Anglers who troll and live-bait in salt water need a two-speed lever drag reel, used on top of a rod and often clipped to a harness. The bait must run out on a free spool. When a fish takes it, one thumb stroke brings in a known strike drag, with more in reserve up to full. The lever must stay at strike and at full by itself. The angler also sets the strength of the drag range beforehand, and free spool must survive every such setting. High speed gathers slack line and low speed lifts a heavy fish; changing takes one finger. A run must be audible if wanted, and must never spin the crank backwards.

We make 3,000 a year. The maker is a precision machining shop. No single tool may cost more than €10,000, and fitters assemble with hand tools and a small press.

| Need | Target or limit |
|---|---|
| Line held | 600 m of 0.5 mm line |
| Line per crank turn, full spool | high at least 1.0 m; low at most 0.6 m |
| Drag on a full spool | at least 80 N at strike, 100 N at full |
| Lever | swing at most 140°, thumb force at most 50 N |
| Line pull or harness pull | 200 N |
| Push on the crank handle | 120 N |
| Mass without line | at most 1.0 kg |
| Rod seat (given) | 22 to 28 mm across; takes a foot 60 to 75 mm long; hoods cover the last 12 mm of each end |
| Harness hook (given) | wire up to 8 mm |
| Environment | salt water; works after 96 h of ISO 9227 salt spray |
| Works cost | €180 |

# The design

**What the line asks of the drag**

600 m of 0.5 mm line, laid closely, fills 600 × 0.25 = 150 cm³. I give the spool about 190 cm³, since line never lies perfectly: 59 mm between the rims, a 21.4 mm arbor and 73.8 mm rims. A full spool then has a line radius of 35.5 mm.

Strike drag needs 80 × 35.5 = 2.84 Nm. I assume a friction of 0.12. A washer touching between 50 and 63 mm diameter has an effective radius of 28.4 mm, so the clamp force must be 2,840 / (0.12 × 28.4) = 830 N. That force, and letting go of it completely, shapes the reel.

| Choice | Taken | Rejected, and why |
|---|---|---|
| Friction faces | one large washer | three small faces: each needs 0.3 mm to run free, so 0.9 mm of lift instead of 0.3 |
| Clamp | disc springs in the thrust path | solid path: at an estimated 0.15 mm/kN of natural give, 0.85 mm of squeeze means 5.7 kN |
| Ratio change | sliding key, gears always in mesh | sliding gears: one 5 mm face must leave mesh before the next enters, which lengthens the gearbox |
| Body | one-piece frame from bar | die casting: the die breaks the tool limit. Plates and posts: every joint eats into a 0.25 mm rim gap |

**Keeping the thrust inside the hub**

The lever turns a cam on the spool axis. A follower that cannot turn climbs it, lifts the preset knob and pulls the spool shaft toward the crank. The shaft's collar pushes the spool through eight disc springs, in four nested pairs, and presses the washer on the drag plate. Thrust returns through the pinion bearing to the side plate, and through a needle bearing to the cam. The two seats in the side plate lie 2.7 mm apart, so the rim screws carry none of it.

With the preset fully in, I estimate 1,020 N at strike and 1,370 N at full, to be tested. The shaft's weakest section is the 3.3 mm thread relief: 1,370 / 8.55 mm² = 160 MPa. The 8 mm part sees about 55 MPa in bending from 200 N of line pull, plus 28 MPa from the drag.

**A cam that is quick, then slow**

The cam closes 0.75 mm of gap in the first 28° of lever, then squeezes a further 0.85 mm. Total swing is 125°, so two equal ramps fit in one turn and push the follower on both sides. Strike has a flat with a small step after it, and a deeper detent notch.

Near full the ramp rises 0.25 mm in 32°, a slope of 0.07 at 6.5 mm radius; greased steel should hold there. The step is the hardest push: 1,120 × (0.15 + 0.10) × 6.5 / 45 = 40 N at the thumb.

The knob runs on an M4 × 0.5 thread and stops after 0.45 mm, which leaves 0.3 mm of free gap.

**Two ratios on one centre distance**

Both pairs have 93 teeth in total: 15/78 gives 5.2:1 and 28/65 gives 2.32:1, both at 33.1 mm. All four share module 0.7 and one tooth shift, so one hob cuts them, which serves the cost aim.

The key is 2.28 mm thick and the gears' slots lie 2.6 mm apart, so it cannot lock both. A button in the crank hub pushes it 5.2 mm into low, a spring lets it wait for a slot, and a latch holds it.

I size for 12 Nm, which is 133 N on the 90 mm arm. The low pair's teeth carry 12,000 / 23.1 = 520 N. With a form factor of 0.42 that is 520 / (4.75 × 0.7 × 0.42) = 370 MPa, so the gears are hardened.

Two pawls catch a 12-tooth ratchet on the pinion. Drag slip limits their load to 0.12 × 1,370 × 28.4 = 4.7 Nm, about 150 MPa of contact pressure if one pawl takes it all.

**Rod, harness and a run of line**

The foot is 68 mm long and hollowed to 12 mm radius; a 28 mm seat still passes between its screw heads. Each harness lug has a 9.4 mm eye. The clicker is a sprung plunger that rides a fluted wheel on the spool and can be slid off it.

**Pieces and processes**

| Pieces | Material | Process, and what it asks |
|---|---|---|
| Frame, spool | 6061-T6 | turned from bar, frame windows milled, anodised; round window corners |
| Side plate, gear cover, shift housing | 6061-T6 | milled, anodised; bearing seats in one set-up |
| Lever, crank arm | 6061-T6 | forged with 3° draft, fits milled, anodised |
| Preset knob, collar | 6061-T6 | turned, anodised |
| Drag cover, face discs | 5052-H32 | laser-cut, anodised |
| Shafts, gears, pinions | 420 stainless | turned, teeth hobbed, hardened; journals ground |
| Cam, follower, key, ratchet, pawls, click wheel and pawl | 420 stainless | turned, milled or laser-cut, hardened |
| Drag plate, crank bolt, shift rod, detent pin | 303 stainless | turned; drag plate broached, its face ground |
| Foot, lugs, latch | 316 stainless | laser-cut, foot formed; holes wider than the sheet is thick |
| Foot spacers, spindle, shift button, latch knob | 316 stainless | turned |
| Drag washer | phenolic laminate | laser-cut |
| Lever ring, gear spacer, grip bushes | acetal | turned |
| Stops, click slide and button | acetal | moulded; draft |
| Grip, core, cap | TPE on PA6-GF30, chromed ABS | moulded; even walls |
| Crank bush; gasket | phosphor bronze; foam | turned; die-cut |

Ball and needle bearings, disc springs, screws, pins, clips and O-rings are bought. One 708A type takes the thrust at both ends: 0.33 × 1,370 = 450 N equivalent against 1,400 N static, before side loads. Coil springs are wound from 301.

**Order of assembly**

1. Fit the left lug, clicker and foot to the frame.
2. Build the spool with bearings, shaft, disc springs, washer, drag plate and cover.
3. Press the crank bearing, pawl pins and lever ring into or onto the side plate. Load the high pinion, then the crank shaft with its gears, low pinion, ratchet and pawls. Close with gasket and gear cover.
4. Slide in the spool and screw on the side plate with the right lug.
5. Fit stops, needle bearing, lever with cam, follower and knob.
6. Fit collar, arm, bolt, shift housing and grip.
7. Check the gap with the knob at its stop. The pieces may scatter by 0.3 mm, so a shim of 0.2 to 0.8 mm is picked to suit.

**Verdicts**

| Target | Verdict |
|---|---|
| 600 m of line | met: 190 / 0.25 = 760 m closely laid |
| Line per turn | met: 1.16 m and 0.52 m |
| Drag, 80 and 100 N | to be tested: 98 and 131 N with the preset fully in, less until the washer beds in |
| Free spool at every preset | met with the knob fully in: 0.3 mm at the washer with the right shim. Not shown with it backed right off: 0.2 mm at the rim, but only 0.04 mm with a 0.2 mm shim; the step in the frame's bore must go 0.3 mm deeper |
| Swing 140° | met: 125° |
| Thumb force 50 N | to be tested: about 40 N, plus the detent's share |
| Lever stays at strike and full | to be tested; strike lies on a flat |
| Crank held against a run | met at the estimated full drag, on one pawl |
| 200 N line or harness pull | met by the shaft, about 80 MPa with the drag's pull (hardened 420 bears over 1,000), and by one lug's screws, about 60 MPa in shear (316 bears 118). Foot not shown: a harness pull tips it with 20 Nm, about 200 MPa if the hoods bear at mid-length, and 316 yields at 205; it needs thicker sheet |
| 120 N on the handle | met: teeth 370 MPa at 133 N, far below hardened 420's yield; spindle root 126 MPa at 120 N, against 205 MPa |
| Mass 1.0 kg | missed: about 1.12 kg, estimated. Before release, frame, side plate and spool must lose about 0.13 kg of their 0.49 kg between them and still keep the 0.25 mm rim gap open under 200 N; the model doesn't have this lightening yet |
| Rod seat, harness hook | met: 68 mm foot, 9.4 mm eye |
| Salt spray | to be tested |
| €180 | not costed, which must be done before release; bar-turned frame, one hob, sheet pieces and repeated bearings serve it |
| Tools to €10,000, small press | not shown: dies and moulds need quotes, staking the 7.5 mm spindle a trial |
| One-finger shift, audible run | to be tested: the springs ask about 23 N at most; the wheel clicks 18 times a turn |

Weak spots still open:
- With the knob 0.45 mm short of its stop, strike gives only about 50 N; 80 N needs the knob near its stop. The buyer must say if that will do.
- With the preset fully in, the cam's steep first rise already carries load, and the lever may run back there. The rise must be eased; a detent stiff enough to hold it would take the thumb past 50 N.
- The drag chamber is shielded, not sealed: 0.6 mm stays open round the hub. It needs a seal if salt reaches the washer.
- 420 resists salt less well than 316, so the gears depend on grease. Pieces that rust in the spray need a better steel.
- The 8 mm shaft, the two 22 mm bearings and the gear cover cost mass.

design.py (build123d, millimetres) builds the pieces and their assembly, and ends with product, the parts list, where each made piece names the folder of its shop programs. Its other words: bodies: what moves as one, the first standing still; joins: how the copies of a body hold; joints: a tree, each at 0 in the pose drawn; stops: copies that meet at the end of a range; couples: gears, screws, belts and cables; followers: pushed along until they touch; springs: their two ends; order: each copy with the way it comes from, and how far; show: about six seconds of the product at work; stands: false if it is held, hung or bolted down; mounted: what a wall, door or bench holds; in_place: wound, tied or threaded where it sits; yearly: how many are made in a year; spec: the ratings, loads, sizes and flows of such a product. Part 1 of 2:

FILE: design.py
"""Two-speed lever drag reel. Reel axes: z along the spool toward the crank, 0 at the seam of frame and side plate; x forward; y up."""
from functools import cache
from math import acos, atan, cos, degrees, hypot, pi, radians, sin, tan

from build123d import *

CUT, KEEP = Mode.SUBTRACT, Mode.INTERSECT
SNUG, SHRUNK, TIGHT = 0.005, 0.01, 0.015  # interference a side: of bearings, of the large one in the spool, which runs hot, and of pins
LEAD_IN = 0.3  # a side, at the mouth of a bore that an O-ring enters


def polar(r, angle):
    return r * cos(radians(angle)), r * sin(radians(angle))


# Gear train
MODULE, TOOTH_SHIFT, BACKLASH = 0.7, 0.4, 0.05
HIGH, LOW = (15, 78), (28, 65)  # teeth of pinion and gear, 5.2:1 and 2.3:1
CENTRES, DROP = 33.1, -54
CRANK = polar(CENTRES, DROP)
GEAR_W, GEAR_BORE, LOW_Z, HIGH_Z, GEAR_RECESS = 5, 15, 4.6, 10.6, 0.8
SQUARE, SQUARE_PLAY, PINION_JOURNAL, PINION_BORE = 7, 0.1, 8.006, 5.3  # the journal is k5
PINION_Z = (-5.4, 9.9, 16.3, 23.3)  # end of the square, teeth, journal, end
RATCHET_Z, RATCHET_T, RATCHET_TEETH, RATCHET_R = 2.25, 1.9, 12, (9.2, 11)
LOW_BOSS = (17.5, 0.5)  # on each face of the low pinion: diameter, height
PAWL_ANGLES, PAWL_PIVOT, PAWL_SPRING = (96, 216), (11.5, -11.5), (13.3, 20, -4.5, 3.35)  # spring: from, to, offset, height
# Frame and foot
RIM_R, WAIST_R, BORE_R, REGISTER_R, REGISTER_H = 46.5, 43, 37.15, 39.5, 2
RIGHT_RING, LEFT_RING, EDGE = -10, -69, 2
FLOOR, BACK, BACK_BOSS = -80, -82.5, -89
MIDDLE = (RIGHT_RING + LEFT_RING) / 2
CROSSBAR, UPPER_CORNERS, LOWER_CORNERS, BAR_HALF, BAR_FILLET = (-8.8, 2.8), (6.5, 9), (7, 11), 16.5, 4.8
FOOT_SCREWS, FOOT_SEAT, FOOT_TOP, FOOT_T, FOOT_L = (23, 24), -40.6, -45.8, 2.28, 68
SEAT_R, SADDLE_H, FOOT_SCREW = 12, 2.5, 3  # hollow for a 24 mm reel seat; seats to 28 mm pass between the M3 button heads
LUG_T, LUG_BASE, LUG_EYE, LUG_W, LUG_HOLES, LUG_DROP, LEFT_LUG = 2.66, 39.6, 54, 20, [(-5.9, 43.6), (5.9, 43.6)], 3.7, -79.7
LEFT_SCREWS, LEFT_SEAT, LEFT_THREAD, RIM_THREAD = [(x, y - LUG_DROP) for x, y in LUG_HOLES], BACK + 1.2, BACK + 10, -4.8
RIM_SCREW_R, RIM_ANGLES = 43, (71.5, 3, 155, 205, 245)
RIM_SCREWS = [polar(RIM_SCREW_R, a) for a in RIM_ANGLES]
CLICK_ANGLE, CLICK_X, CLICK_KEY, CLICK_TRAVEL = 150, 23, (10, 4.6), 2.8
SLIDE, SLIDE_H, SLIDE_FOOT, SLIDE_STEP = (15.5, 29.5, -4.2, 7.6), 7.6, BACK - FLOOR - 0.15, 21.5
PLUNGER_D, PLUNGER_Z, PLUNGER_HEAD, LEFT_WALL = (2.8, 3.6), 4.2, (22, 25), 34.5  # nose and head
BALL_Y, BALL_Z, BALL_ROOM = 4.9, 1.12, 6.5  # the ball sits in one of two holes: on and off
# Side plate
RIM_H, DECK, FACE, GEARBOX_R, SCREW_SEAT = 7, 14, 19.5, 32.5, 4
DECK_R, FACE_R, BEVEL = (27, 35), (16, 31), 2.5
BOSS_TOP, BOSS_FOOT, PIVOT_R, PIVOT_ROOM, PIVOT_TOP, PIVOT_FLATS = 40, 18.7, 12.2, 15.7, 26, (22.4, 24.5)  # flats: across, from
BOSS = [(0, FACE), (BOSS_FOOT, FACE), (BOSS_FOOT, FACE + 1), (15.2, FACE + 1, 3.3), (12.7, BOSS_TOP - 0.6), (12.1, BOSS_TOP), (0, BOSS_TOP)]
CAVITY, COVER_Z, COVER_TOP, COVER_R, COVER_PLAY = 16.3, 0.12, 2.1, (30, 31), 0.03  # the cover is registered by its outline
HUB_BEARING, COVER_BOSS, BUSH_D, BUSH_Z = -3.3, (14, -4), (14.05, 16.5), (0.85, 3.45)  # the cover's two bearings; boss: radius, end
GASKET_W, GASKET_T, GASKET_SEAT, DRAIN = 1.9, 1, COVER_TOP + 0.7, (CRANK[0], CRANK[1] - 27.5)
COVER_SCREWS, COVER_THREAD, PIN_DEPTH, CLIP_ROOM = [polar(29, DROP + 61), polar(23.5, DROP + 180), polar(29, DROP - 61)], 9, 11, 17.6
STOPS, STOP_D, STOP_H, STOP_SEAT = [polar(38.6, a) for a in (30, 181)], 8.6, 9, 5.8
# Spool and drag
SPOOL_R, ARBOR_R, FLANGE_RISE = 36.9, 10.7, 6.3
SPOOL_END, WASHER_Z, WASHER_T, WASHER_D, DRAG_HUB, PLATE_R = -4.5, -9.3, 1, (50, 64.8), -11.3, 31.5
LEFT_RIM = LEFT_RING - 1.8  # clear of the frame, however far the preset is backed off
LEFT_BEARING, RIGHT_BEARING, PIN_Z, PIN_L, JOURNAL_D, COLLAR_T = -68.5, -25, -83.5, 14, 7.96, 1.5
WHEEL_Z, WHEEL_H, WHEEL_R, WHEEL_SEAT, WHEEL_SPIGOT = -69.5, 8, 13.3, 25, 2.2
CLICK_D, CLICK_ROOT = 6.35, WHEEL_R - 0.6
CLICKS = [polar(CLICK_ROOT + CLICK_D / 2, 20 * k) for k in range(18)]
LID_T, LID_THREAD, LID_SCREWS = 1.21, SPOOL_END - 3.5, [polar(34.75, a) for a in (45, 135, 225, 315)]
LEAN, FREE, FULL, STRIKE = 18, 78, -47, -7  # lever angles, backward from upright
GAP, SQUEEZE, AT_STRIKE = 0.75, 0.85, 0.5  # cam: rise that closes the gap, further rise to FULL (930 N) and to STRIKE (540 N)
TAKE_UP, DWELL = 28, (6, 2)  # degrees that close the gap, and of the flat before and after STRIKE
PRESSED = AT_STRIKE * (FREE - TAKE_UP - LEAN) / (FREE - TAKE_UP - STRIKE - DWELL[0])
DISCS_H, SHIM_T = 8 - PRESSED, 0.5  # the shim is picked at assembly, 0.2 to 0.8, to set the gap with the knob at its stop
PRESET_PITCH, PRESET_TRAVEL, SHAFT_TIP = 0.5, 0.45, 43.7  # at its stop the knob leaves 0.3 of the gap, and a quarter of the discs' travel at FULL
DISCS_Z = LEFT_BEARING - SHIM_T - DISCS_H
HUB_R, HUB_Z, HUB_TOP, LEVER_R, RING_R, RING_JOURNAL, RING_TOP, RING_BORE = 16, 24, 37.4, 50.5, 14, 13.5, 27.5, PIVOT_R - 0.04
NOTCHES = [(2.381, 0.17, [FREE - 7.5 * k for k in range(11)] + [FULL + 7.5 * k for k in range(5)]), (3.175, 0.45, [STRIKE])]  # diameter, depth, lever angles
DETENT_D, DETENT_L, DETENT_NOSE, DETENT_END = 2.6, 14, 1.1, 22.7  # lengths run from the pin's tip
DETENT_Z, DETENT_TILT = 22, 10  # the hole stays 1.5 d inside the blade, and slants so that its drill clears the hub
DETENT = Pos(0, RING_R - NOTCHES[0][1] + DETENT_NOSE, DETENT_Z) * Rot(DETENT_TILT - 90, 0, 0) * Pos(0, 0, -DETENT_NOSE)
DETENT_WAIST, DETENT_NECK, KEEPER, KEEPER_Z = (7.6, 10.7), 1.5, (1.55, 22.9), 19.4  # a cross pin keeps the detent in the lever
CAM_Z, CAM_T, CAM_R, CAM_BASE, CAM_END, CAM_FLATS = PIVOT_TOP + 3, 2, (4.5, 8.5), 1.8, 12.3, 21.4  # on a needle thrust bearing
FOLLOWER_R, FOLLOWER_HOLE, RIDGE_R, O_RING_Z, O_RING_SEAT, FLATS_Z = 8.7, (5.1, 4.1), 3, 37, 15.1, 31
CAM_RAMP = [(-FREE - 20, 0), (10 - FREE, 0), (TAKE_UP - FREE, GAP), (-STRIKE - DWELL[0], GAP + AT_STRIKE), (DWELL[1] - STRIKE, GAP + AT_STRIKE),
            (DWELL[1] + 6 - STRIKE, GAP + AT_STRIKE + 0.1), (-FULL, GAP + SQUEEZE), (8 - FULL, GAP + SQUEEZE + 0.05), (160 - FREE, 0)]  # a step follows the flat, so that STRIKE is felt
RIDGE_Z = CAM_Z + CAM_T + GAP + PRESSED + RIDGE_R + 0.025
KNOB_R, KNOB_Z, KNOB_SEAT, KNOB_TOP, DISC_D, DISC_T = 13.5, 35.3, 38.7, 44.8, 18, 0.46
KNOB_RECESSES = [(10.2, 0.25), (DISC_D / 2 + 0.1, 0.5)]  # radius and depth: a ring round the face disc, and its seat
KNOB_RIBS, FLUTE_R, FLUTE_D, FLUTES_Z = 60, KNOB_R + 0.2, 1.191, KNOB_TOP - 5.5
# Crank and shift
ARM_ANGLE, ARM_R, ARM_T, ARM_Z, ARM_OFFSET, ARM_BENDS, DRIVE = -10, 90, 5, 46.5, 7.5, (48.5, 63), 9.6
ARM_TOP, GRIP_Z, ARM_HOLES = ARM_Z + ARM_T, ARM_Z + ARM_T - ARM_OFFSET, [(ARM_R - 22, 0), (ARM_R - 13.5, 0)]
CRANK_BEARING, CLIP_Z, CRANK_JOURNAL, GEAR_SEAT, TAIL_D, FLANGE_Z = 34, 15.7, 11.98, GEAR_BORE - 0.05, 13.98, BUSH_Z[1] + 0.25
KEY, KEY_Z, SHIFT_TRAVEL, OVERTRAVEL = (20.5, 4.9, 2.28), 11.6, 5.2, 0.4
ROD_Z, BORE_STEP, CLIP_BORE = (10.2, 25, 39.5, 43), 26.2, (5.6, 15)  # rod: tip, shoulder, collar, end; bore: diameter, end
STEM_D, NECK_D, PISTON_D, SEAL_Z, SEAL_SEAT = 4, 2.6, 5, 52, 3.45  # the button's thick end is caught under the latch
HOUSING_TOP, HOUSING_SCREWS, HOUSING_SEAT, BUTTON_Z = 61.8, [(-6.5, 8), (6.5, -8)], 57.6, 63.2
LATCH_ANGLE, LATCH_Z, LATCH_T, LATCH_W, LATCH_R, LATCH_TAIL, LATCH_SPRING = -11, 55.1, 1.52, 7.6, 19.5, -7.3, 4.5
LATCH_ROOF, BOLT_ROOM, WELL, KEYHOLE = LATCH_Z + LATCH_T + 0.15 - ARM_TOP, 3.6, 2.2, 5.5
BOLT_L, GRIP_THREAD, RELIEF, ROD_GROOVE = 8, 8.5, 1.3, 0.55  # lengths
BOLT_THREAD, SQUARE_Z = BOLT_L + 0.9, ARM_Z - 0.3  # the arm seats on the collar, clear of the square's shoulder
EGG, EGG_Z, GRIP_TURN, SPINDLE_END, SPINDLE_D, RIVET_D, DIMPLE_Z = (30, 17.2), 87, 7, 95, 7.95, 7.5, 56.5
GRIP_BUSH, GRIP_BUSHES = (8.1, 10, 7), (GRIP_Z + 3.55, SPINDLE_END - 7.2)  # bore, outside, length
CAP, CAP_Z, CAP_SCREWS = (27, 12.2), 100.3, [(-10.2, 0), (10.2, 0)]


def outline(points):
    """A face through corners (x, y) or (x, y, radius)."""
    with BuildSketch(mode=Mode.PRIVATE) as s:
        Polygon(*[p[:2] for p in points], align=None)
        for x, y, r in (p for p in points if len(p) == 3):
            fillet(s.vertices().sort_by_distance((x, y, 0))[0], r)
    return s.face()


def turned(profile, at=(0, 0), mode=Mode.ADD):
    """Revolves a profile of (radius, z) corners."""
    revolve(Pos(at) * (Plane.XZ * outline(profile)), Axis((*at, 0), (0, 0, 1)), mode=mode)


def prism(shape, z0, z1, mode=Mode.ADD, taper=0):
    extrude(Pos(0, 0, z0) * shape, abs(z1 - z0), dir=(0, 0, z1 - z0), taper=taper, mode=mode)


def disc(r, at=(0, 0)):
    return Pos(at) * Face(Wire.make_circle(r))


def box(x0, x1, y0, y1, r=0):
    return outline([(x, y, r) if r else (x, y) for x, y in ((x0, y0), (x1, y0), (x1, y1), (x0, y1))])


def holes(d, z0, z1, places=((0, 0),)):
    for at in places:
        prism(disc(d / 2, at), z0, z1, CUT)


def tapped(d, z0, z1, places, pitch):
    """Blind threads from z0 to z1, each with its drilled run-out and point."""
    way, r = (1 if z1 > z0 else -1), (d - pitch) / 2
    for at in places:
        turned([(0, z0), (d / 2, z0), (d / 2, z1), (r, z1), (r, z1 + way * 2 * pitch), (0, z1 + way * (2 * pitch + 0.36 * r))], at, CUT)


def flats(across, z0, z1, angles=(0, 180)):
    for angle in angles:
        prism(Rot(0, 0, angle) * box(across / 2, across / 2 + 3, -9, 9), z0, z1, CUT)


def teardrop(r0, r1):
    """Two circles, about the spool and the crank, and the tangents between them."""
    a = degrees(acos((r0 - r1) / CENTRES))
    near, far = (lambda t: Vector(polar(r0, DROP + t))), (lambda t: Vector(CRANK) + Vector(polar(r1, DROP + t)))
    return Face(Wire([Edge.make_three_point_arc(near(a), near(180), near(-a)), Edge.make_line(near(-a), far(-a)),
                      Edge.make_three_point_arc(far(-a), far(0), far(a)), Edge.make_line(far(a), near(a))]))


def figure_eight(r0, r1, blend):
    with BuildSketch(mode=Mode.PRIVATE) as s:
        add([Rot(0, 0, DROP) * disc(r0), Pos(CRANK) * Rot(0, 0, DROP + 180) * disc(r1)])
        fillet(s.vertices(), blend)
    return s.face()


def tip_radius(teeth):
    return MODULE * (teeth / 2 + 1 + TOOTH_SHIFT)


def involute(teeth):
    """A spur gear's outline, 20 degrees, with a tooth on +x."""
    inv, base, tip = (lambda a: tan(a) - a), MODULE * teeth / 2 * cos(radians(20)), tip_radius(teeth)
    root, half = tip - 2.25 * MODULE, (pi / 2 + 2 * TOOTH_SHIFT * tan(radians(20)) - BACKLASH / MODULE) / teeth + inv(radians(20))
    low, edges = max(root, base), []
    for k in range(teeth):
        on = lambda r, side, k=k: polar(r, 360 * k / teeth + side * degrees(half - inv(acos(min(base / r, 1)))))
        edges += [Edge.make_three_point_arc(on(low, s), on((low + tip) / 2, s), on(tip, s)) for s in (-1, 1)]
        edges += [Edge.make_line(on(root, s), on(low, s)) for s in (-1, 1) if root < base]
        edges += [Edge.make_line(on(tip, -1), on(tip, 1)), Edge.make_line(on(root, 1), on(root, -1, k + 1))]
    return Face(Wire(edges))


def square(across, r=0):
    return box(-across / 2, across / 2, -across / 2, across / 2, r)


def slot(x0, x1, width, y=0):
    with BuildSketch(mode=Mode.PRIVATE) as s:
        with Locations(((x0 + x1) / 2, y)):
            SlotOverall(x1 - x0, width)
    return s.face()


def foot_places():
    return [(sx * FOOT_SCREWS[0] / 2, sz * FOOT_SCREWS[1] / 2) for sx in (-1, 1) for sz in (-1, 1)]


def pawl_pivots():
    return [tuple(Vector(PAWL_PIVOT).rotate(Axis.Z, a))[:2] for a in PAWL_ANGLES]


def window(y0, y1, left, right):
    """A window between the rings, seen along x, with its corner radii at the crossbar."""
    return Plane.YZ * outline([(y0, LEFT_RING, left), (y1, LEFT_RING), (y1, RIGHT_RING), (y0, RIGHT_RING, right)])


def lower_window(side):
    with BuildPart(mode=Mode.PRIVATE) as p:
        extrude(Pos(side * BAR_HALF, 0, 0) * window(CROSSBAR[0], -60, *LOWER_CORNERS), 40, dir=(side, 0, 0))
        fillet(p.edges().group_by(Axis.X)[0 if side > 0 else -1].filter_by(lambda e: e.center().Y > -59), BAR_FILLET)
    return p.part


def frame_blank():
    with BuildPart(mode=Mode.PRIVATE) as p:
        turned([(REGISTER_R + 0.03, 0), (RIM_R - 0.4, 0), (RIM_R, -0.4), (RIM_R, -15, 15), (WAIST_R, -25, 15), (WAIST_R, BACK + 1.5), (WAIST_R - 2, BACK),
                (12, BACK), (10.5, BACK_BOSS), (DISC_D / 2 + 0.1, BACK_BOSS), (DISC_D / 2 + 0.1, BACK_BOSS + 0.5), (4, BACK_BOSS + 0.5), (4, FLOOR),
                (LEFT_WALL, FLOOR, 1), (LEFT_WALL, -73), (BORE_R, -73, 1), (BORE_R, -4), (REGISTER_R + 0.03, -4)])  # closed end
    return p.part


def frame_slots():
    """Slots for the left lug, the spool shaft's cross pin and the clicker."""
    return (Plane.XZ.offset(LUG_DROP - LUG_BASE) * slot(-LUG_W / 2 - 1.4, LUG_W / 2 + 1.4, LUG_T + 0.14, LEFT_LUG + LUG_T / 2), slot(-PIN_L / 2 - 0.8, PIN_L / 2 + 0.8, 2.2),
            Rot(0, 0, CLICK_ANGLE) * slot(CLICK_X - CLICK_KEY[0] / 2, CLICK_X + CLICK_KEY[0] / 2 + CLICK_TRAVEL, CLICK_KEY[1] + 0.15))


def ball_seats():
    return [tuple(Vector(x, BALL_Y).rotate(Axis.Z, CLICK_ANGLE))[:2] for x in (CLICK_X, CLICK_X + CLICK_TRAVEL)]


def make_frame():
    (lug, key, clicker), top = frame_slots(), Solid.extrude(Pos(-60, 0, 0) * window(CROSSBAR[1], 60, *UPPER_CORNERS), (120, 0, 0))
    with BuildPart() as p:
        add(frame_blank())
        add([top, lower_window(1), lower_window(-1)], mode=CUT)
        chamfer(p.edges(Select.NEW).filter_by(lambda e: hypot((e @ 0.5).X, (e @ 0.5).Y) > WAIST_R - 0.01), EDGE)
        tapped(2.5, 0, RIM_THREAD, RIM_SCREWS + LUG_HOLES, 0.45)
        extrude(lug, -10, mode=CUT)
        holes(5.4, BACK, LEFT_SEAT, LEFT_SCREWS)
        holes(2.7, BACK, LEFT_LUG, LEFT_SCREWS)
        tapped(2.5, BACK, LEFT_THREAD, LEFT_SCREWS, 0.45)
        prism(key, FLOOR, BACK_BOSS, CUT)
        prism(clicker, FLOOR, BACK, CUT)
        holes(2, FLOOR, BACK, ball_seats())
        for x, z in foot_places():
            extrude(Plane.XZ.offset(-FOOT_SEAT) * disc(3.5, (x, MIDDLE + z)), 6, mode=CUT)
            extrude(Plane.XZ.offset(-FOOT_SEAT) * disc(FOOT_SCREW / 2, (x, MIDDLE + z)), -10, mode=CUT)
    return p.part


def plate_outline():
    return figure_eight(RIM_R, GEARBOX_R, 8)


def pawl_outline():
    return outline([(-2.15, 11, 0.2), (-1.1, 6, 10), (-3, 0.8, 4), (-3, -3, 2.8), (3, -3, 2.8), (3, 0.8, 4), (1.8, 5, 4), (1.8, 9, 2), (0.6, 11, 0.6)])


def register():
    return (disc(REGISTER_R) - disc(REGISTER_R - 2) - disc(GEARBOX_R + 2, CRANK)).face()


def screw_notches():
    return [Rot(0, 0, a) * slot(RIM_SCREW_R - 2.8, RIM_R + 6, 5.6) for a in RIM_ANGLES[1:]]


def cover_outline(offset=0):
    return teardrop(*(r + offset for r in COVER_R))


def plate_rooms():
    """The side plate's pockets, each with its depth: for cover, gears, gasket, lug, pawls and their springs."""
    pawl, spring = outline([(6, 2), (6, -10), (8, -15, 2.5), (15, -15, 2.5), (15, 2, 2)]), slot(10, PAWL_SPRING[1] + 0.6, 2.6, PAWL_SPRING[2])
    return [(cover_outline(COVER_PLAY), COVER_TOP), (figure_eight(12, 29, 3), CAVITY), ((cover_outline(COVER_PLAY) - cover_outline(-2.6)).face(), GASKET_SEAT),
            (box(-LUG_W / 2 - 0.6, LUG_W / 2 + 0.6, LUG_BASE - 0.1, 50, 1.3), LUG_T),
            *[(Rot(0, 0, a) * room, z) for a in PAWL_ANGLES for room, z in ((pawl, RATCHET_Z + RATCHET_T + 0.1), (spring, PAWL_SPRING[3] + 1.3))]]

def make_side_plate():
    with BuildPart() as p:
        prism(teardrop(DECK_R[0] + DECK, DECK_R[1] + DECK), 0, DECK, taper=45)
        turned([(0, 0), (RIM_R, 0), (RIM_R, RIM_H - BEVEL), (RIM_R - BEVEL, RIM_H), (0, RIM_H)])
        prism(plate_outline(), 0, DECK, KEEP)
        prism(teardrop(*FACE_R), DECK, FACE - BEVEL)
        prism(teardrop(*FACE_R), FACE - BEVEL, FACE, taper=45)
        turned(BOSS, CRANK)
        holes(2 * PIVOT_ROOM, FACE, PIVOT_TOP)  # the cutter's way round the pivot trims the boss's foot
        prism(disc(PIVOT_R), FACE, PIVOT_TOP)
        flats(*PIVOT_FLATS, PIVOT_TOP, (0, 90, 180, 270))
        prism(register(), 0, -REGISTER_H)
        holes(5.6, SCREW_SEAT, DECK, RIM_SCREWS[:1] + LUG_HOLES)
        for notch in screw_notches():
            prism(notch, SCREW_SEAT, DECK, CUT)
        holes(2.8, 0, SCREW_SEAT, RIM_SCREWS + LUG_HOLES)
        holes(STOP_D + 0.4, RIM_H, DECK, STOPS)
        holes(2.5, -REGISTER_H, RIM_H, STOPS)
        # Inside: pockets, holes for pins and screws, bearing bores
        for room, depth in plate_rooms():
            prism(room, 0, depth, CUT)
        for pivot in pawl_pivots():
            turned([(0, 0), (1.5 - TIGHT, 0), (1.5 - TIGHT, PIN_DEPTH), (0, PIN_DEPTH + 0.6)], pivot, CUT)
        tapped(2.5, 0, COVER_THREAD, COVER_SCREWS, 0.45)
        turned([(0, 0), (11 + SNUG, 0), (11 + SNUG, PINION_Z[3]), (9, PINION_Z[3]), (9, PINION_Z[3] + 0.4), (2.7, PINION_Z[3] + 0.4), (2.7, PIVOT_TOP), (0, PIVOT_TOP)], mode=CUT)  # a slip fit
        turned([(0, 0), (12.5, 0), (12.5, CLIP_ROOM), (10.5 - SNUG, CLIP_ROOM), (10.5 - SNUG, BOSS_TOP - 1), (8.5, BOSS_TOP - 1), (8.5, BOSS_TOP), (0, BOSS_TOP)], CRANK, CUT)
    return p.part

def make_gear_cover():
    """Shuts the gearbox, and carries the inner bearings of crank and pinion. The frame's ring backs its lobe."""
    boss, end = COVER_BOSS
    with BuildPart() as p:
        prism(cover_outline(), COVER_Z, COVER_TOP)
        prism(disc(boss), end, COVER_Z)
        prism(disc(BUSH_D[1] / 2 + 2, CRANK), COVER_TOP, BUSH_Z[1])
        holes(24 - 2 * SNUG, HUB_BEARING, COVER_TOP)
        holes(21, end, HUB_BEARING)
        holes(BUSH_D[1], *BUSH_Z, [CRANK])
        holes(2.8, COVER_Z, COVER_TOP, COVER_SCREWS)
        holes(1.5, COVER_Z, COVER_TOP, [DRAIN])
    return p.part


def make_gasket():
    with BuildPart() as p:
        prism(cover_outline(-0.1) - cover_outline(-0.1 - GASKET_W), 0, GASKET_T)
    return p.part


def make_crank_bush():
    return tube(BUSH_D[0], BUSH_D[1] + 2 * TIGHT, BUSH_Z[1] - BUSH_Z[0], 0.2)


def make_lug():
    with BuildPart() as p:
        prism(outline([(-LUG_W / 2, LUG_BASE, 1.4), (LUG_W / 2, LUG_BASE, 1.4), (6.8, LUG_EYE + 7.3, 7.4), (-6.8, LUG_EYE + 7.3, 7.4)]), 0, LUG_T)
        fillet(p.edges().filter_by(Plane.XY), 0.6)
        holes(9.4, 0, LUG_T, [(0, LUG_EYE)])
        holes(2.8, 0, LUG_T, LUG_HOLES)
    return p.part


def foot_section(thickness, reach=20):
    """The foot's strip, seen along the rod: a saddle between two flat wings, whose top is z = 0."""
    r, blend = SEAT_R + FOOT_T, 1.5
    with BuildSketch(mode=Mode.PRIVATE) as s:
        add([Pos(0, SADDLE_H - r) * Rot(0, 0, -90) * disc(r - thickness), box(-reach, reach, -30, -thickness)])
        fillet(s.vertices().filter_by(lambda v: abs(v.X) < r), blend + thickness)
    return Plane.YZ * s.face()


def foot_outline():
    x, y = FOOT_SCREWS[0] / 2 + 4.5, FOOT_SCREWS[1] / 2 + 4.5
    quarter = [(FOOT_L / 2, 6, 1), (x, 9, 2), (x, y, 4)]
    half = quarter + [(-a, b, r) for a, b, r in quarter[::-1]]
    return outline(half + [(-a, -b, r) for a, b, r in half])


def make_foot():
    with BuildPart() as p:
        extrude(foot_section(0) - foot_section(FOOT_T), FOOT_L, both=True)
        prism(foot_outline(), -FOOT_T, SADDLE_H + 1, KEEP)
        holes(FOOT_SCREW + 0.3, -FOOT_T, 1, foot_places())
    return p.part


def tube(bore, outside, length, edge=0):
    with BuildPart() as p:
        prism(disc(outside / 2) - disc(bore / 2), 0, length)
        if edge:
            chamfer(p.edges().filter_by(GeomType.CIRCLE).group_by(SortBy.RADIUS)[-1], edge)
    return p.part


def make_foot_spacer():
    return tube(FOOT_SCREW + 0.3, 6.35, FOOT_SEAT - FOOT_TOP)


def spool_blank():
    with BuildPart(mode=Mode.PRIVATE) as p:
        turned([(32.6, SPOOL_END), (SPOOL_R, SPOOL_END), (SPOOL_R, RIGHT_RING, 0.6), (ARBOR_R, RIGHT_RING - FLANGE_RISE, 10),
                (ARBOR_R, LEFT_RING + FLANGE_RISE, 10), (SPOOL_R, LEFT_RING, 0.6), (SPOOL_R, LEFT_RIM),
                (34, LEFT_RIM), (28, WHEEL_Z), (WHEEL_SEAT / 2, WHEEL_Z), (WHEEL_SEAT / 2, WHEEL_Z + WHEEL_SPIGOT), (11 - SHRUNK, WHEEL_Z + WHEEL_SPIGOT),
                (11 - SHRUNK, LEFT_BEARING + 7), (9, LEFT_BEARING + 7), (9, LEFT_BEARING + 7.5), (7, LEFT_BEARING + 7.5), (7, RIGHT_BEARING), (8 - SNUG, RIGHT_BEARING),
                (8 - SNUG, -13), (10.5, -13), (21.5, WASHER_Z), (32.6, WASHER_Z)])
    return p.part


def make_spool():
    with BuildPart() as p:
        add(spool_blank())
        tapped(2, SPOOL_END, LID_THREAD, LID_SCREWS, 0.4)
    return p.part


def spool_shaft_blank(stock=0):
    r, end, shoulder = JOURNAL_D / 2 + stock, PIN_Z - 2.5, KNOB_SEAT - PRESET_TRAVEL
    with BuildPart(mode=Mode.PRIVATE) as p:
        turned([(0, end), (3.6, end), (r, end + 0.4 + stock), (r, DISCS_Z - COLLAR_T), (5.4, DISCS_Z - COLLAR_T), (5.4, DISCS_Z), (r, DISCS_Z), (r, -7.4 - stock / 2), (2.48, -6.7), (2.48, shoulder),
                (1.65, shoulder), (1.65, shoulder + RELIEF), (2, shoulder + RELIEF), (2, SHAFT_TIP - 0.4), (1.6, SHAFT_TIP), (0, SHAFT_TIP)])
    return p.part


def make_spool_shaft():
    """Borne by the frame and, through the drag plate, by the gear cover; its stem only pulls, and runs clear of pinion and side plate."""
    with BuildPart() as p:
        add(spool_shaft_blank())
        flats(4, FLATS_Z, KNOB_SEAT - PRESET_TRAVEL, (90, 270))
        extrude(Plane.YZ * disc(1, (0, PIN_Z)), 5, both=True, mode=CUT)
    return p.part


def make_disc_springs():
    h, t, bore, rim = DISCS_H / 4, 1.6, 4.1, 8
    with BuildPart() as p:
        turned([(bore, 0), (rim, h - t), (rim, h + t), (bore + 0.5, 2 * h), (rim, 3 * h - t), (rim, 3 * h + t), (bore, 4 * h),
                (bore, 4 * h - t), (rim - 0.5, 3 * h), (bore, 2 * h + t), (bore, 2 * h - t), (rim - 0.5, h), (bore, t)])
    return p.part


def make_drag_washer():
    return tube(*WASHER_D, WASHER_T)


def make_drag_plate(stock=0):
    face, seat, hub, neck = WASHER_Z + WASHER_T, DRAG_HUB + 5, 9.7, 7.49
    with BuildPart() as p:
        turned([(8 - SNUG, DRAG_HUB), (hub, DRAG_HUB), (hub, face - 2.5), (21, face - stock), (PLATE_R, face - stock), (PLATE_R, face + 1.5), (hub, face + 2),
                (hub, HUB_BEARING - 0.4), (neck, HUB_BEARING - 0.4), (neck, RATCHET_Z - 0.4), (neck - 0.4, RATCHET_Z),
                (3.5, RATCHET_Z), (3.5, seat + 0.7), (6.6, seat + 0.7), (6.6, seat), (8 - SNUG, seat)])
        prism(square(SQUARE + SQUARE_PLAY), seat, RATCHET_Z, CUT)
    return p.part


def make_drag_cover():
    with BuildPart() as p:
        prism(disc(SPOOL_R - 0.15) - disc(COVER_BOSS[0] + 0.6), 0, LID_T)
        holes(2.2, 0, LID_T, LID_SCREWS)
    return p.part


def pinion_blank():
    end, teeth, journal, top = PINION_Z
    tip = tip_radius(HIGH[0])
    with BuildPart(mode=Mode.PRIVATE) as p:
        turned([(PINION_BORE / 2, end), (4, end), (4.55, end + 0.55), (4.55, teeth), (tip, teeth), (tip, journal - 0.5), (5.5, journal - 0.5), (5.5, journal),
                (PINION_JOURNAL / 2, journal), (PINION_JOURNAL / 2, top - 0.4), (3.6, top), (PINION_BORE / 2, top)])
    return p.part


def make_high_pinion():
    with BuildPart() as p:
        add(pinion_blank())
        prism(involute(HIGH[0]), PINION_Z[0], PINION_Z[3], KEEP)
        flats(SQUARE, PINION_Z[0], PINION_Z[1], (0, 90, 180, 270))
    return p.part


def make_low_pinion():
    """Its bosses keep the teeth clear of the pawls, whichever way round it goes on."""
    (d, boss), width = LOW_BOSS, PINION_Z[1] - RATCHET_Z - RATCHET_T
    with BuildPart() as p:
        prism(disc(d / 2), 0, width)
        prism(involute(LOW[0]), boss, width - boss)
        prism(square(SQUARE + SQUARE_PLAY), 0, width, CUT)
    return p.part


def lightening(teeth):
    """Diameter and places of the holes round a main gear."""
    inner, outer = 15, tip_radius(teeth) - 4
    count = 10 if teeth == HIGH[1] else 16
    return round(outer - inner), [polar((inner + outer) / 2, 360 * k / count) for k in range(count)]


def main_gear(teeth):
    with BuildPart() as p:
        prism(involute(teeth) - disc(GEAR_BORE / 2), 0, GEAR_W)
        holes(27, GEAR_W - GEAR_RECESS, GEAR_W)
        for angle in (0, 90):
            prism(Rot(0, 0, angle) * box(-12, 12, -KEY[1] / 2 - 0.2, KEY[1] / 2 + 0.2, 1.7), 0, GEAR_W, CUT)
        d, places = lightening(teeth)
        holes(d, 0, GEAR_W, places)
    return p.part


def make_high_gear():
    return main_gear(HIGH[1])


def make_low_gear():
    return main_gear(LOW[1])


def make_gear_spacer():
    return tube(22.4, 26.7, HIGH_Z - LOW_Z - GEAR_W + 2 * GEAR_RECESS - 0.1)


def make_ratchet():
    step = 360 / RATCHET_TEETH
    with BuildPart() as p:
        prism(outline([q for k in range(RATCHET_TEETH) for q in (polar(RATCHET_R[0], k * step), polar(RATCHET_R[1], k * step), polar(RATCHET_R[1], k * step + 3))]), 0, RATCHET_T)
        prism(square(SQUARE + SQUARE_PLAY), 0, RATCHET_T, CUT)
    return p.part


def make_pawl():
    with BuildPart() as p:
        prism(pawl_outline() - disc(1.6), 0, RATCHET_T)
    return p.part


def crank_shaft_blank(stock=0):
    tail, seat, journal = (d / 2 + stock for d in (TAIL_D, GEAR_SEAT, CRANK_JOURNAL))
    start, end, (room, depth) = BUSH_Z[0] + 0.25, ARM_TOP - 0.3, CLIP_BORE
    with BuildPart(mode=Mode.PRIVATE) as p:
        turned([(room / 2, start), (6.8, start), (tail, start + 0.2 + stock), (tail, FLANGE_Z), (9.3, FLANGE_Z), (9.3, LOW_Z - 0.05), (seat, LOW_Z - 0.05), (seat, CLIP_Z),
                (6, CLIP_Z), (6, CLIP_Z + 1.35), (7.1, CLIP_Z + 1.35), (7.1, CRANK_BEARING), (journal, CRANK_BEARING), (journal, end - 0.4 - stock), (5.6, end),
                (4, end), (4, end - BOLT_THREAD), (3.6, end - BOLT_THREAD), (3.6, end - BOLT_THREAD - 1.5), (3.1, end - BOLT_THREAD - 1.7), (3.1, BORE_STEP), (2.35, BORE_STEP),
                (2.35, depth + 0.16), (room / 2, depth)])
    return p.part


def make_crank_shaft():
    with BuildPart() as p:
        add(crank_shaft_blank())
        flats(DRIVE - 0.04, SQUARE_Z, ARM_TOP, (0, 90, 180, 270))
        extrude(Plane.YZ * box(-KEY[1] / 2 - 0.15, KEY[1] / 2 + 0.15, KEY_Z - SHIFT_TRAVEL - OVERTRAVEL, KEY_Z + KEY[2]), 10, both=True, mode=CUT)
    return p.part


def make_drive_key():
    with BuildPart() as p:
        prism(box(-KEY[0] / 2, KEY[0] / 2, -KEY[1] / 2, KEY[1] / 2, 0.6) - disc(1.35), 0, KEY[2])
    return p.part


def make_shift_rod():
    tip, shoulder, collar, end = ROD_Z
    with BuildPart() as p:
        turned([(0, tip), (1.25, tip), (1.25, KEY_Z - ROD_GROOVE), (0.95, KEY_Z - ROD_GROOVE), (0.95, KEY_Z), (1.25, KEY_Z), (1.25, shoulder), (2.2, shoulder), (2.2, collar), (3, collar), (3, end), (0, end)])
    return p.part


def make_shift_button():
    """It only pushes the rod, and lifts out with the latch, so that the crank comes off."""
    neck, stem, piston, end = LATCH_Z + SHIFT_TRAVEL - 0.2, STEM_D / 2, PISTON_D / 2, ROD_Z[3]
    with BuildPart() as p:
        turned([(0, end), (piston - 0.4, end), (piston, end + 0.4), (piston, SEAL_Z - 0.65), (SEAL_SEAT / 2, SEAL_Z - 0.65), (SEAL_SEAT / 2, SEAL_Z + 0.65), (piston, SEAL_Z + 0.65),
                (piston, LATCH_Z - 0.1), (stem, LATCH_Z - 0.1), (stem, neck + 0.2),
                (NECK_D / 2, neck + 0.2), (NECK_D / 2, neck + 2.35), (stem, neck + 2.35), (stem, BUTTON_Z), (5, BUTTON_Z), (5, BUTTON_Z + 3.6, 0.7), (0, BUTTON_Z + 3.6)])
    return p.part


def make_collar():
    """The crank bolt clamps arm, collar and the bearing's inner ring against the shaft's shoulder."""
    with BuildPart() as p:
        turned([(6.05, CRANK_BEARING + 5), (7.3, CRANK_BEARING + 5), (7.3, BOSS_TOP + 0.3), (11.7, BOSS_TOP + 0.3), (11.7, ARM_Z - 1), (10.7, ARM_Z), (6.05, ARM_Z)])
    return p.part


def make_crank_bolt():
    bore = PISTON_D / 2 + 0.05
    with BuildPart() as p:
        turned([(bore, -BOLT_L), (3.5, -BOLT_L), (4, 0.5 - BOLT_L), (4, -RELIEF), (3.5, -RELIEF), (3.5, 0), (7.5, 0), (7.5, 3.5),
                (bore + LEAD_IN, 3.5), (bore, 3.5 - LEAD_IN / tan(radians(30)))])
        flats(13, 0.8, 3.5, range(0, 360, 60))
    return p.part


def joggle(rise, reach=20):
    """All that lies under the arm's inner face, raised by rise."""
    a, b = ARM_BENDS
    shift = rise * tan(atan(ARM_OFFSET / (b - a)) / 2) - ARM_T * 0.25
    side = outline([(-30, -30), (ARM_R + 25, -30), (ARM_R + 25, rise - ARM_OFFSET), (b + shift, rise - ARM_OFFSET, 13 - rise), (a + shift, rise, 8 + rise), (-30, rise)])
    return Solid.extrude(Plane.XZ.offset(reach) * side, (0, 2 * reach, 0))


def arm_forging():
    half = [(ARM_R + 6, 5.7, 5.8), (ARM_BENDS[1], 7.6, 150), (22, 13.2, 80), (-14, 13.2, 6.5)]
    with BuildPart(mode=Mode.PRIVATE) as p:
        prism(outline(half + [(x, -y, r) for x, y, r in half[::-1]]), -ARM_OFFSET - 1, ARM_T + 1, taper=3)
        add(joggle(ARM_T), mode=KEEP)
        fillet(p.edges(Select.NEW), 1)
        add(joggle(0), mode=CUT)
    return p.part


def arm_window():
    return outline([(27.5, -6, 2), (44.5, -3.4, 2), (44.5, 3.4, 2), (27.5, 6, 2)])


def make_crank_arm():
    with BuildPart() as p:
        add(arm_forging())
        prism(arm_window(), 0, ARM_T, CUT)
        prism(square(DRIVE + 0.04, 1.3), 0, ARM_T, CUT)
        holes(2.5, 0, ARM_T, HOUSING_SCREWS)
        holes(4, -ARM_OFFSET, 0, ARM_HOLES)
        holes(RIVET_D, -ARM_OFFSET, 0, [(ARM_R, 0)])
    return p.part


def latch_rooms():
    """The housing's channel for the latch, and the slot for its spring."""
    turn = Rot(0, 0, LATCH_ANGLE)
    return turn * box(LATCH_TAIL - 0.6, 20, -LATCH_W / 2 - 0.15, LATCH_W / 2 + 0.15, 1.3), turn * slot(LATCH_TAIL - LATCH_SPRING - 0.6, 0, 2.6)


def make_shift_housing():
    h, (channel, pocket) = HOUSING_TOP - ARM_TOP, latch_rooms()
    with BuildPart() as p:
        prism(outline([(-12.6, 12.2, 5.5), (-13.4, -10.6, 5.5), (13.8, -12.4, 4.5), (12.6, 5.5, 4), (2.5, 12.2, 6)]), 0, h)
        chamfer(p.edges().group_by(Axis.Z)[-1], 0.9)
        turned([(0, 0), (7.75, 0), (7.75, BOLT_ROOM), (5.75, BOLT_ROOM), (5.75, h - WELL), (7, h - WELL), (7 + WELL, h), (0, h)], mode=CUT)
        holes(5.4, HOUSING_SEAT - ARM_TOP, h, HOUSING_SCREWS)
        holes(2.7, 0, h, HOUSING_SCREWS)
        prism(channel, 0, LATCH_ROOF, CUT)
        prism(pocket, 0, LATCH_ROOF + 0.45, CUT)
    return p.part


def make_latch():
    w = LATCH_W / 2
    with BuildPart() as p:
        prism(box(LATCH_TAIL, 14.5, -w, w, 1.5) + box(0, LATCH_R, -2.5, 2.5) + disc(4.2, (LATCH_R, 0)) + box(LATCH_TAIL - 2, 0, -0.55, 0.55), 0, LATCH_T)
        prism(slot(-STEM_D / 2, 7, STEM_D + 0.2) + disc(PISTON_D / 2 + 0.15, (KEYHOLE, 0)), 0, LATCH_T, CUT)
        turned([(0, 0), (1.5, 0), (1.5, LATCH_T - 0.5), (2, LATCH_T), (0, LATCH_T)], (LATCH_R, 0), CUT)
    return p.part


def make_latch_knob(head=True):
    h = LATCH_Z - ARM_TOP - 0.2
    rivet = [(1.48, LATCH_T - 0.52), (2, LATCH_T), (0, LATCH_T)] if head else [(1.48, LATCH_T + 0.2), (0, LATCH_T + 0.2)]
    with BuildPart() as p:
        turned([(0, -h), (3.9, -h), (4.2, 0.3 - h), (4.2, -2), (3.9, -2), (3.9, -1.5), (4.2, -1.5), (4.2, -0.4), (3.8, 0), (1.48, 0)] + rivet)
    return p.part


def make_spindle(head=True):
    end, r, shank = SPINDLE_END - GRIP_Z, SPINDLE_D / 2, RIVET_D / 2 - 0.01
    tail = [(0, -ARM_T - 1), (4.9, -ARM_T - 1, 0.9), (4.9, -ARM_T)] if head else [(0, -ARM_T - 1.6), (shank, -ARM_T - 1.6)]
    with BuildPart() as p:
        turned(tail + [(shank, -ARM_T), (shank, 0), (5.6, 0), (5.6, 3.5), (r, 3.5), (r, end), (0, end)])
        tapped(5, end, end - GRIP_THREAD, [(0, 0)], 0.8)
    return p.part


def make_grip_bush():  # tapered like its moulded seat
    bore, outside, length = GRIP_BUSH
    with BuildPart() as p:
        turned([(bore / 2, 0), (outside / 2 + 0.06, 0), (outside / 2 - 0.06, length), (bore / 2, length)])
    return p.part


def egg(a, b):
    with BuildPart(mode=Mode.PRIVATE) as p:
        with BuildSketch():
            Ellipse(a, b)
            add(box(0.15 - a, a - 0.15, -b - 1, 0), mode=KEEP)  # small flats at the ends, one for the gate
        revolve(axis=Axis.X)
    return p.part

@cache
def make_grip_core():
    end, top, mouth, r = GRIP_Z + 3.7 - EGG_Z, CAP_Z - EGG_Z, SPINDLE_END - 0.5 - EGG_Z, GRIP_BUSH[1] / 2
    inner, outer = GRIP_BUSHES[0] + GRIP_BUSH[2] - EGG_Z, GRIP_BUSHES[1] - EGG_Z
    rib = outline([(1.5, 0), (1.1, 14), (-1.1, 14), (-1.5, 0), (-1.1, -14), (1.1, -14)])
    with BuildPart() as p:
        extrude(Plane.YZ * rib, EGG[0], both=True)
        for x in (-19, -10.2, 0, 10.2, 19):
            extrude(Plane.XZ * Pos(x, 0) * rib, EGG[1], both=True)
        add(egg(EGG[0] - 4, EGG[1] - 4.2), mode=KEEP)
        turned([(0, end), (6.4, end), (6.85, 0), (6.6, top), (0, top)])
        for at in CAP_SCREWS:
            turned([(0, 0), (2.45, 0), (2.2, top), (0, top)], at)
            turned([(0, top - 6.5), (0.8, top - 6.5), (0.87, top), (0, top)], at, CUT)
        turned([(0, end), (r + 0.02, end), (r - 0.1, inner), (4.6, inner), (4.2, outer), (r - 0.1, outer), (r + 0.02, mouth), (5.25, mouth), (5.35, top), (0, top)], mode=CUT)
    return p.part


def cap_outline(play=0):
    return box(-CAP[0] / 2 - play, CAP[0] / 2 + play, -CAP[1] / 2 - play, CAP[1] / 2 + play, 5.6 + play)


def grip_skin():
    with BuildPart(mode=Mode.PRIVATE) as p:
        add(egg(*EGG))
        prism(disc(40), 9, 20, CUT)
        add(egg(EGG[0] - 0.3, EGG[1] - 0.2))
        turned([(0, 52 - EGG_Z), (7.15, 52 - EGG_Z), (7.5, 62 - EGG_Z, 30), (12, 74 - EGG_Z), (0, 74 - EGG_Z)])
        prism(cap_outline(0.25), CAP_Z - EGG_Z, 20, CUT, taper=-2)
    return p.part


def make_grip():
    with BuildPart() as p:
        add(grip_skin())
        add(make_grip_core(), mode=CUT)
        holes(11, -40, 20)
        add(Pos(8.5, 0, DIMPLE_Z - EGG_Z) * Solid.make_sphere(1.5), mode=CUT)
        holes(2, CAP_Z - EGG_Z - 7, 20, CAP_SCREWS)
    return p.part


def make_grip_cap():
    with BuildPart() as p:
        prism(cap_outline(), 0, 5, taper=2)
        add(Pos(0, 0, EGG[1] + EGG_Z - CAP_Z - 50) * Rot(90, 0, 0) * Solid.make_sphere(50), mode=KEEP)
        fillet(p.edges(Select.NEW), 0.6)
        for at in CAP_SCREWS:
            turned([(0, 0), (1.25, 0), (1.25, 1), (2.2, 1), (2.35, 5), (0, 5)], at, CUT)
    return p.part

def lever_forging(stock=0):
    side = outline([(8, HUB_Z + 2.5), (18.4, HUB_Z + 2.5), (18.4, 18.4, 2.4), (27.5, 18, 6), (36.5, 11.3, 6), (45, 13.8, 9), (LEVER_R, 19, 4), (LEVER_R, 27, 2.6), (33, 31, 50), (8, HUB_TOP + 0.8)])
    with BuildPart(mode=Mode.PRIVATE) as p:
        extrude(Plane.YZ * side, 6, taper=3)
        split(bisect_by=Plane((5.6, 0, 0), z_dir=(-1, -0.036, 0)))
        fillet(p.faces().sort_by(Axis.X)[-1].edges().filter_by(lambda e: e.center().Y > 15), 1.8)
        mirror(about=Plane.YZ)
        turned([(0, HUB_Z - stock), (HUB_R, HUB_Z - stock), (HUB_R, HUB_TOP - 4.5, 6), (13.4, HUB_TOP + 1), (0, HUB_TOP + 1)])
        fillet(p.edges(Select.NEW), 2)
    return p.part


def make_lever():
    with BuildPart() as p:
        add(lever_forging())
        holes(40, HUB_TOP, HUB_TOP + 2)
        holes(26.2, CAM_Z + CAM_BASE, HUB_TOP)
        prism(cam_outline(0.05), CAM_Z - 0.1, HUB_TOP, CUT)
        holes(2 * RING_JOURNAL + 0.1, HUB_Z, RING_TOP + 0.1)
        holes(21.3, RING_TOP, CAM_Z)
        extrude(DETENT * disc(DETENT_D / 2 + 0.05), DETENT_END, mode=CUT)
        holes(1.5, KEEPER_Z - 2, KEEPER_Z + 6.3, [KEEPER])
    return p.part


def notch_places(d, depth, angles):
    return [polar(RING_R - depth + d / 2, 90 + a) for a in angles]


def lever_ring_blank():
    band, bore = HUB_Z - 0.3, RING_BORE
    with BuildPart(mode=Mode.PRIVATE) as p:
        turned([(bore, FACE), (RING_R, FACE), (RING_R, band - 0.5), (RING_JOURNAL, band), (RING_JOURNAL, RING_TOP - 0.3), (RING_JOURNAL - 0.3, RING_TOP),
                (10.6, RING_TOP), (10.6, PIVOT_FLATS[1] + 0.1), (bore, PIVOT_FLATS[1] + 0.1)])  # the chamfers lead the detent in
    return p.part


def ring_socket():
    return (disc(RING_BORE) & square(PIVOT_FLATS[0] + 0.1)).face()


def make_lever_ring():
    with BuildPart() as p:
        add(lever_ring_blank())
        prism(ring_socket(), PIVOT_FLATS[1] + 0.1, PIVOT_TOP + 0.1, CUT)
        for notch in NOTCHES:
            holes(notch[0], FACE, HUB_Z, notch_places(*notch))
    return p.part


def make_detent_pin():
    r, (a, b) = DETENT_D / 2, DETENT_WAIST
    with BuildPart() as p:
        turned([(0, 0), (DETENT_NOSE, 0, DETENT_NOSE - 0.05), (DETENT_NOSE, 1.6), (r, 2.4), (r, a), (DETENT_NECK / 2, a), (DETENT_NECK / 2, b), (r, b), (r, DETENT_L), (0, DETENT_L)])
    return p.part


def cam_outline(play=0):
    return (disc(CAM_END + play) & box(-20, 20, -CAM_FLATS / 2 - play, CAM_FLATS / 2 + play)).face()


def make_cam():
    with BuildPart() as p:
        prism(disc(CAM_R[1]) - disc(CAM_R[0]), 0, CAM_T + 3)
        for half in (0, 180):
            for (a0, h0), (a1, h1) in zip(CAM_RAMP, CAM_RAMP[1:]):
                rails = [Edge.make_spline([(*polar(r, half + a0 + (a1 - a0) * k / 8), CAM_T + h0 + (h1 - h0) * k / 8) for k in range(9)]) for r in (CAM_R[0] - 1, CAM_R[1] + 1)]
                extrude(Face.make_surface_from_curves(*rails), 5, dir=(0, 0, 1), mode=CUT)
        prism(cam_outline() - disc(CAM_R[0]), 0, CAM_BASE)
    return p.part


def follower_blank():
    low, groove = RIDGE_Z - RIDGE_R - 0.05, O_RING_SEAT / 2
    with BuildPart(mode=Mode.PRIVATE) as p:
        turned([(2, low), (FOLLOWER_R, low), (FOLLOWER_R, O_RING_Z - 1), (groove, O_RING_Z - 1), (groove, O_RING_Z + 1), (FOLLOWER_R, O_RING_Z + 1), (FOLLOWER_R, KNOB_SEAT), (2, KNOB_SEAT)])
    return p.part


def make_follower():
    with BuildPart() as p:
        prism(disc(FOLLOWER_R + 1), RIDGE_Z, KNOB_SEAT)
        extrude(Plane.YZ * (disc(RIDGE_R, (0, RIDGE_Z)) & box(-9, 9, CAM_Z, RIDGE_Z)), 12, both=True)
        add(follower_blank(), mode=KEEP)
        prism(Face.make_rect(*FOLLOWER_HOLE), CAM_Z, KNOB_SEAT, CUT)
    return p.part


def knob_blank():
    bore = FOLLOWER_R + 0.1
    with BuildPart(mode=Mode.PRIVATE) as p:
        turned([(bore + LEAD_IN, KNOB_Z), (12.7, KNOB_Z), (12.7, FLUTES_Z), (KNOB_R, FLUTES_Z), (KNOB_R, KNOB_TOP - 2), (11.2, KNOB_TOP),
                (2, KNOB_TOP), (2, KNOB_SEAT), (bore, KNOB_SEAT), (bore, KNOB_Z + LEAD_IN / tan(radians(20)))])
    return p.part


def make_preset_knob():
    with BuildPart() as p:
        add(knob_blank())
        for r, depth in KNOB_RECESSES:
            holes(2 * r, KNOB_TOP - depth, KNOB_TOP)
        with Locations((0, 0, KNOB_TOP)), PolarLocations(FLUTE_R, KNOB_RIBS):
            Hole(FLUTE_D / 2, KNOB_TOP - KNOB_Z)
    return p.part


def make_face_disc():
    with BuildPart() as p:
        prism(disc(DISC_D / 2), 0, DISC_T)
    return p.part


def make_stop():
    with BuildPart() as p:
        turned([(1.35, 0), (STOP_D / 2, 0), (STOP_D / 2 - 0.1, STOP_H, 0.6), (2.7, STOP_H), (2.65, STOP_SEAT), (1.42, STOP_SEAT)])
    return p.part


def click_wheel_blank():
    knurl = WHEEL_SEAT / 2 + 0.04
    with BuildPart(mode=Mode.PRIVATE) as p:
        turned([(11.25, -WHEEL_H), (WHEEL_R, -WHEEL_H), (WHEEL_R, 0), (knurl, 0), (knurl, WHEEL_SPIGOT - 0.6), (knurl - 0.3, WHEEL_SPIGOT - 0.2), (11.25, WHEEL_SPIGOT - 0.2)])
    return p.part


def make_click_wheel():  # its spigot is knurled
    with BuildPart() as p:
        add(click_wheel_blank())
        holes(CLICK_D, -WHEEL_H, 0, CLICKS)
    return p.part


def make_click_pawl():
    """A plunger that rides the wheel's flutes either way. Its spring bears on the frame, so a run of line can't push the slide off."""
    (nose, head), (a, b) = (d / 2 for d in PLUNGER_D), (r - CLICK_ROOT for r in PLUNGER_HEAD)
    with BuildPart() as p:
        turned([(0, 0), (nose, 0, nose - 0.05), (nose, a), (head, a), (head, b), (0, b)])
    return p.part


def slide_key():
    return slot(CLICK_X - CLICK_KEY[0] / 2, CLICK_X + CLICK_KEY[0] / 2, CLICK_KEY[1])


def make_click_slide():
    with BuildPart() as p:
        prism(box(*SLIDE, 1.5), 0, 2)
        for tower in (box(*SLIDE[:2], -3.2, 3.2, 1), disc(2.6, (CLICK_X, BALL_Y))):
            prism(tower, 0, SLIDE_H, taper=1)
        prism(slide_key(), 0, SLIDE_FOOT)
        for d, start in zip(PLUNGER_D, (SLIDE[0], SLIDE_STEP)):
            extrude(Plane.YZ.offset(start) * disc(d / 2 + 0.05, (0, PLUNGER_Z)), SLIDE[1] - start, mode=CUT)
        holes(3.1, 0, BALL_ROOM, [(CLICK_X, BALL_Y)])
        holes(1.7, SLIDE_FOOT, PLUNGER_Z, [(CLICK_X, 0)])
    return p.part


def make_click_button():
    with BuildPart() as p:
        turned([(1.25, 0), (8, 0), (8, 1.2), (4.2, 2), (3.8, 4.1, 0.5), (2.3, 4.1), (2.25, 2), (1.25, 2)])
    return p.part


def screw(d, length, head, height):
    """A pan head screw with a cross recess."""
    with BuildPart() as p:
        turned([(0, -length), (0.38 * d, -length), (d / 2, 0.12 * d - length), (d / 2, 0), (head / 2, 0), (head / 2, height, 0.55 * height), (0, height)])
        for angle in (0, 90):
            prism(Rot(0, 0, angle) * box(-0.27 * head, 0.27 * head, -0.06 * head, 0.06 * head), 0.4 * height, height, CUT)
    return p.part


def button_screw(length):
    """An M3 button head screw with a hexagon socket."""
    with BuildPart() as p:
        turned([(0, -length), (1.15, -length), (1.5, 0.35 - length), (1.5, 0), (2.85, 0), (2.85, 0.25), (2.2, 1.35, 1.5), (1.2, 1.65), (0, 1.65)])
        prism(outline([polar(1.15, 60 * k) for k in range(6)]), 0.6, 1.65, CUT)
    return p.part


def bearing(bore, outside, width):
    """Inner and outer ring of a ball bearing."""
    race = bore + 0.32 * (outside - bore)
    return tube(bore, race, width), tube(race + 0.6, outside, width, 0.3)


def dowel(d, length):
    with BuildPart() as p:
        prism(disc(d / 2), 0, length)
        chamfer(p.edges().filter_by(GeomType.CIRCLE), d / 10)
    return p.part


def e_clip(groove, outside, thickness):
    with BuildPart() as p:
        prism(disc(outside / 2) - disc(groove / 2) - box(0, outside, -0.42 * groove, 0.42 * groove), 0, thickness)
    return p.part


# Coil springs: wire, outside diameter, active coils, free length, fitted length
SPRINGS = {"Separating spring": (0.8, 10.1, 3, 17.5, DRAG_HUB - RIGHT_BEARING - 5), "Return spring": (0.6, 5.9, 7, 19, ROD_Z[2] - BORE_STEP),
           "Waiting spring": (0.5, 4.3, 7, 13.4, ROD_Z[1] - KEY_Z - KEY[2]), "Latch spring": (0.25, 2.4, 6, 6.2, LATCH_SPRING),
           "Pawl spring": (0.25, 2.4, 9, 8.5, PAWL_SPRING[1] - PAWL_SPRING[0]), "Detent spring": (0.5, 2.5, 12, 11, DETENT_END - DETENT_L),
           "Click spring": (0.35, 3.4, 6, 13, LEFT_WALL - 0.05 - PLUNGER_HEAD[1]), "Ball spring": (0.4, 2.9, 4, 5.7, BALL_ROOM - BALL_Z - 1.5)}
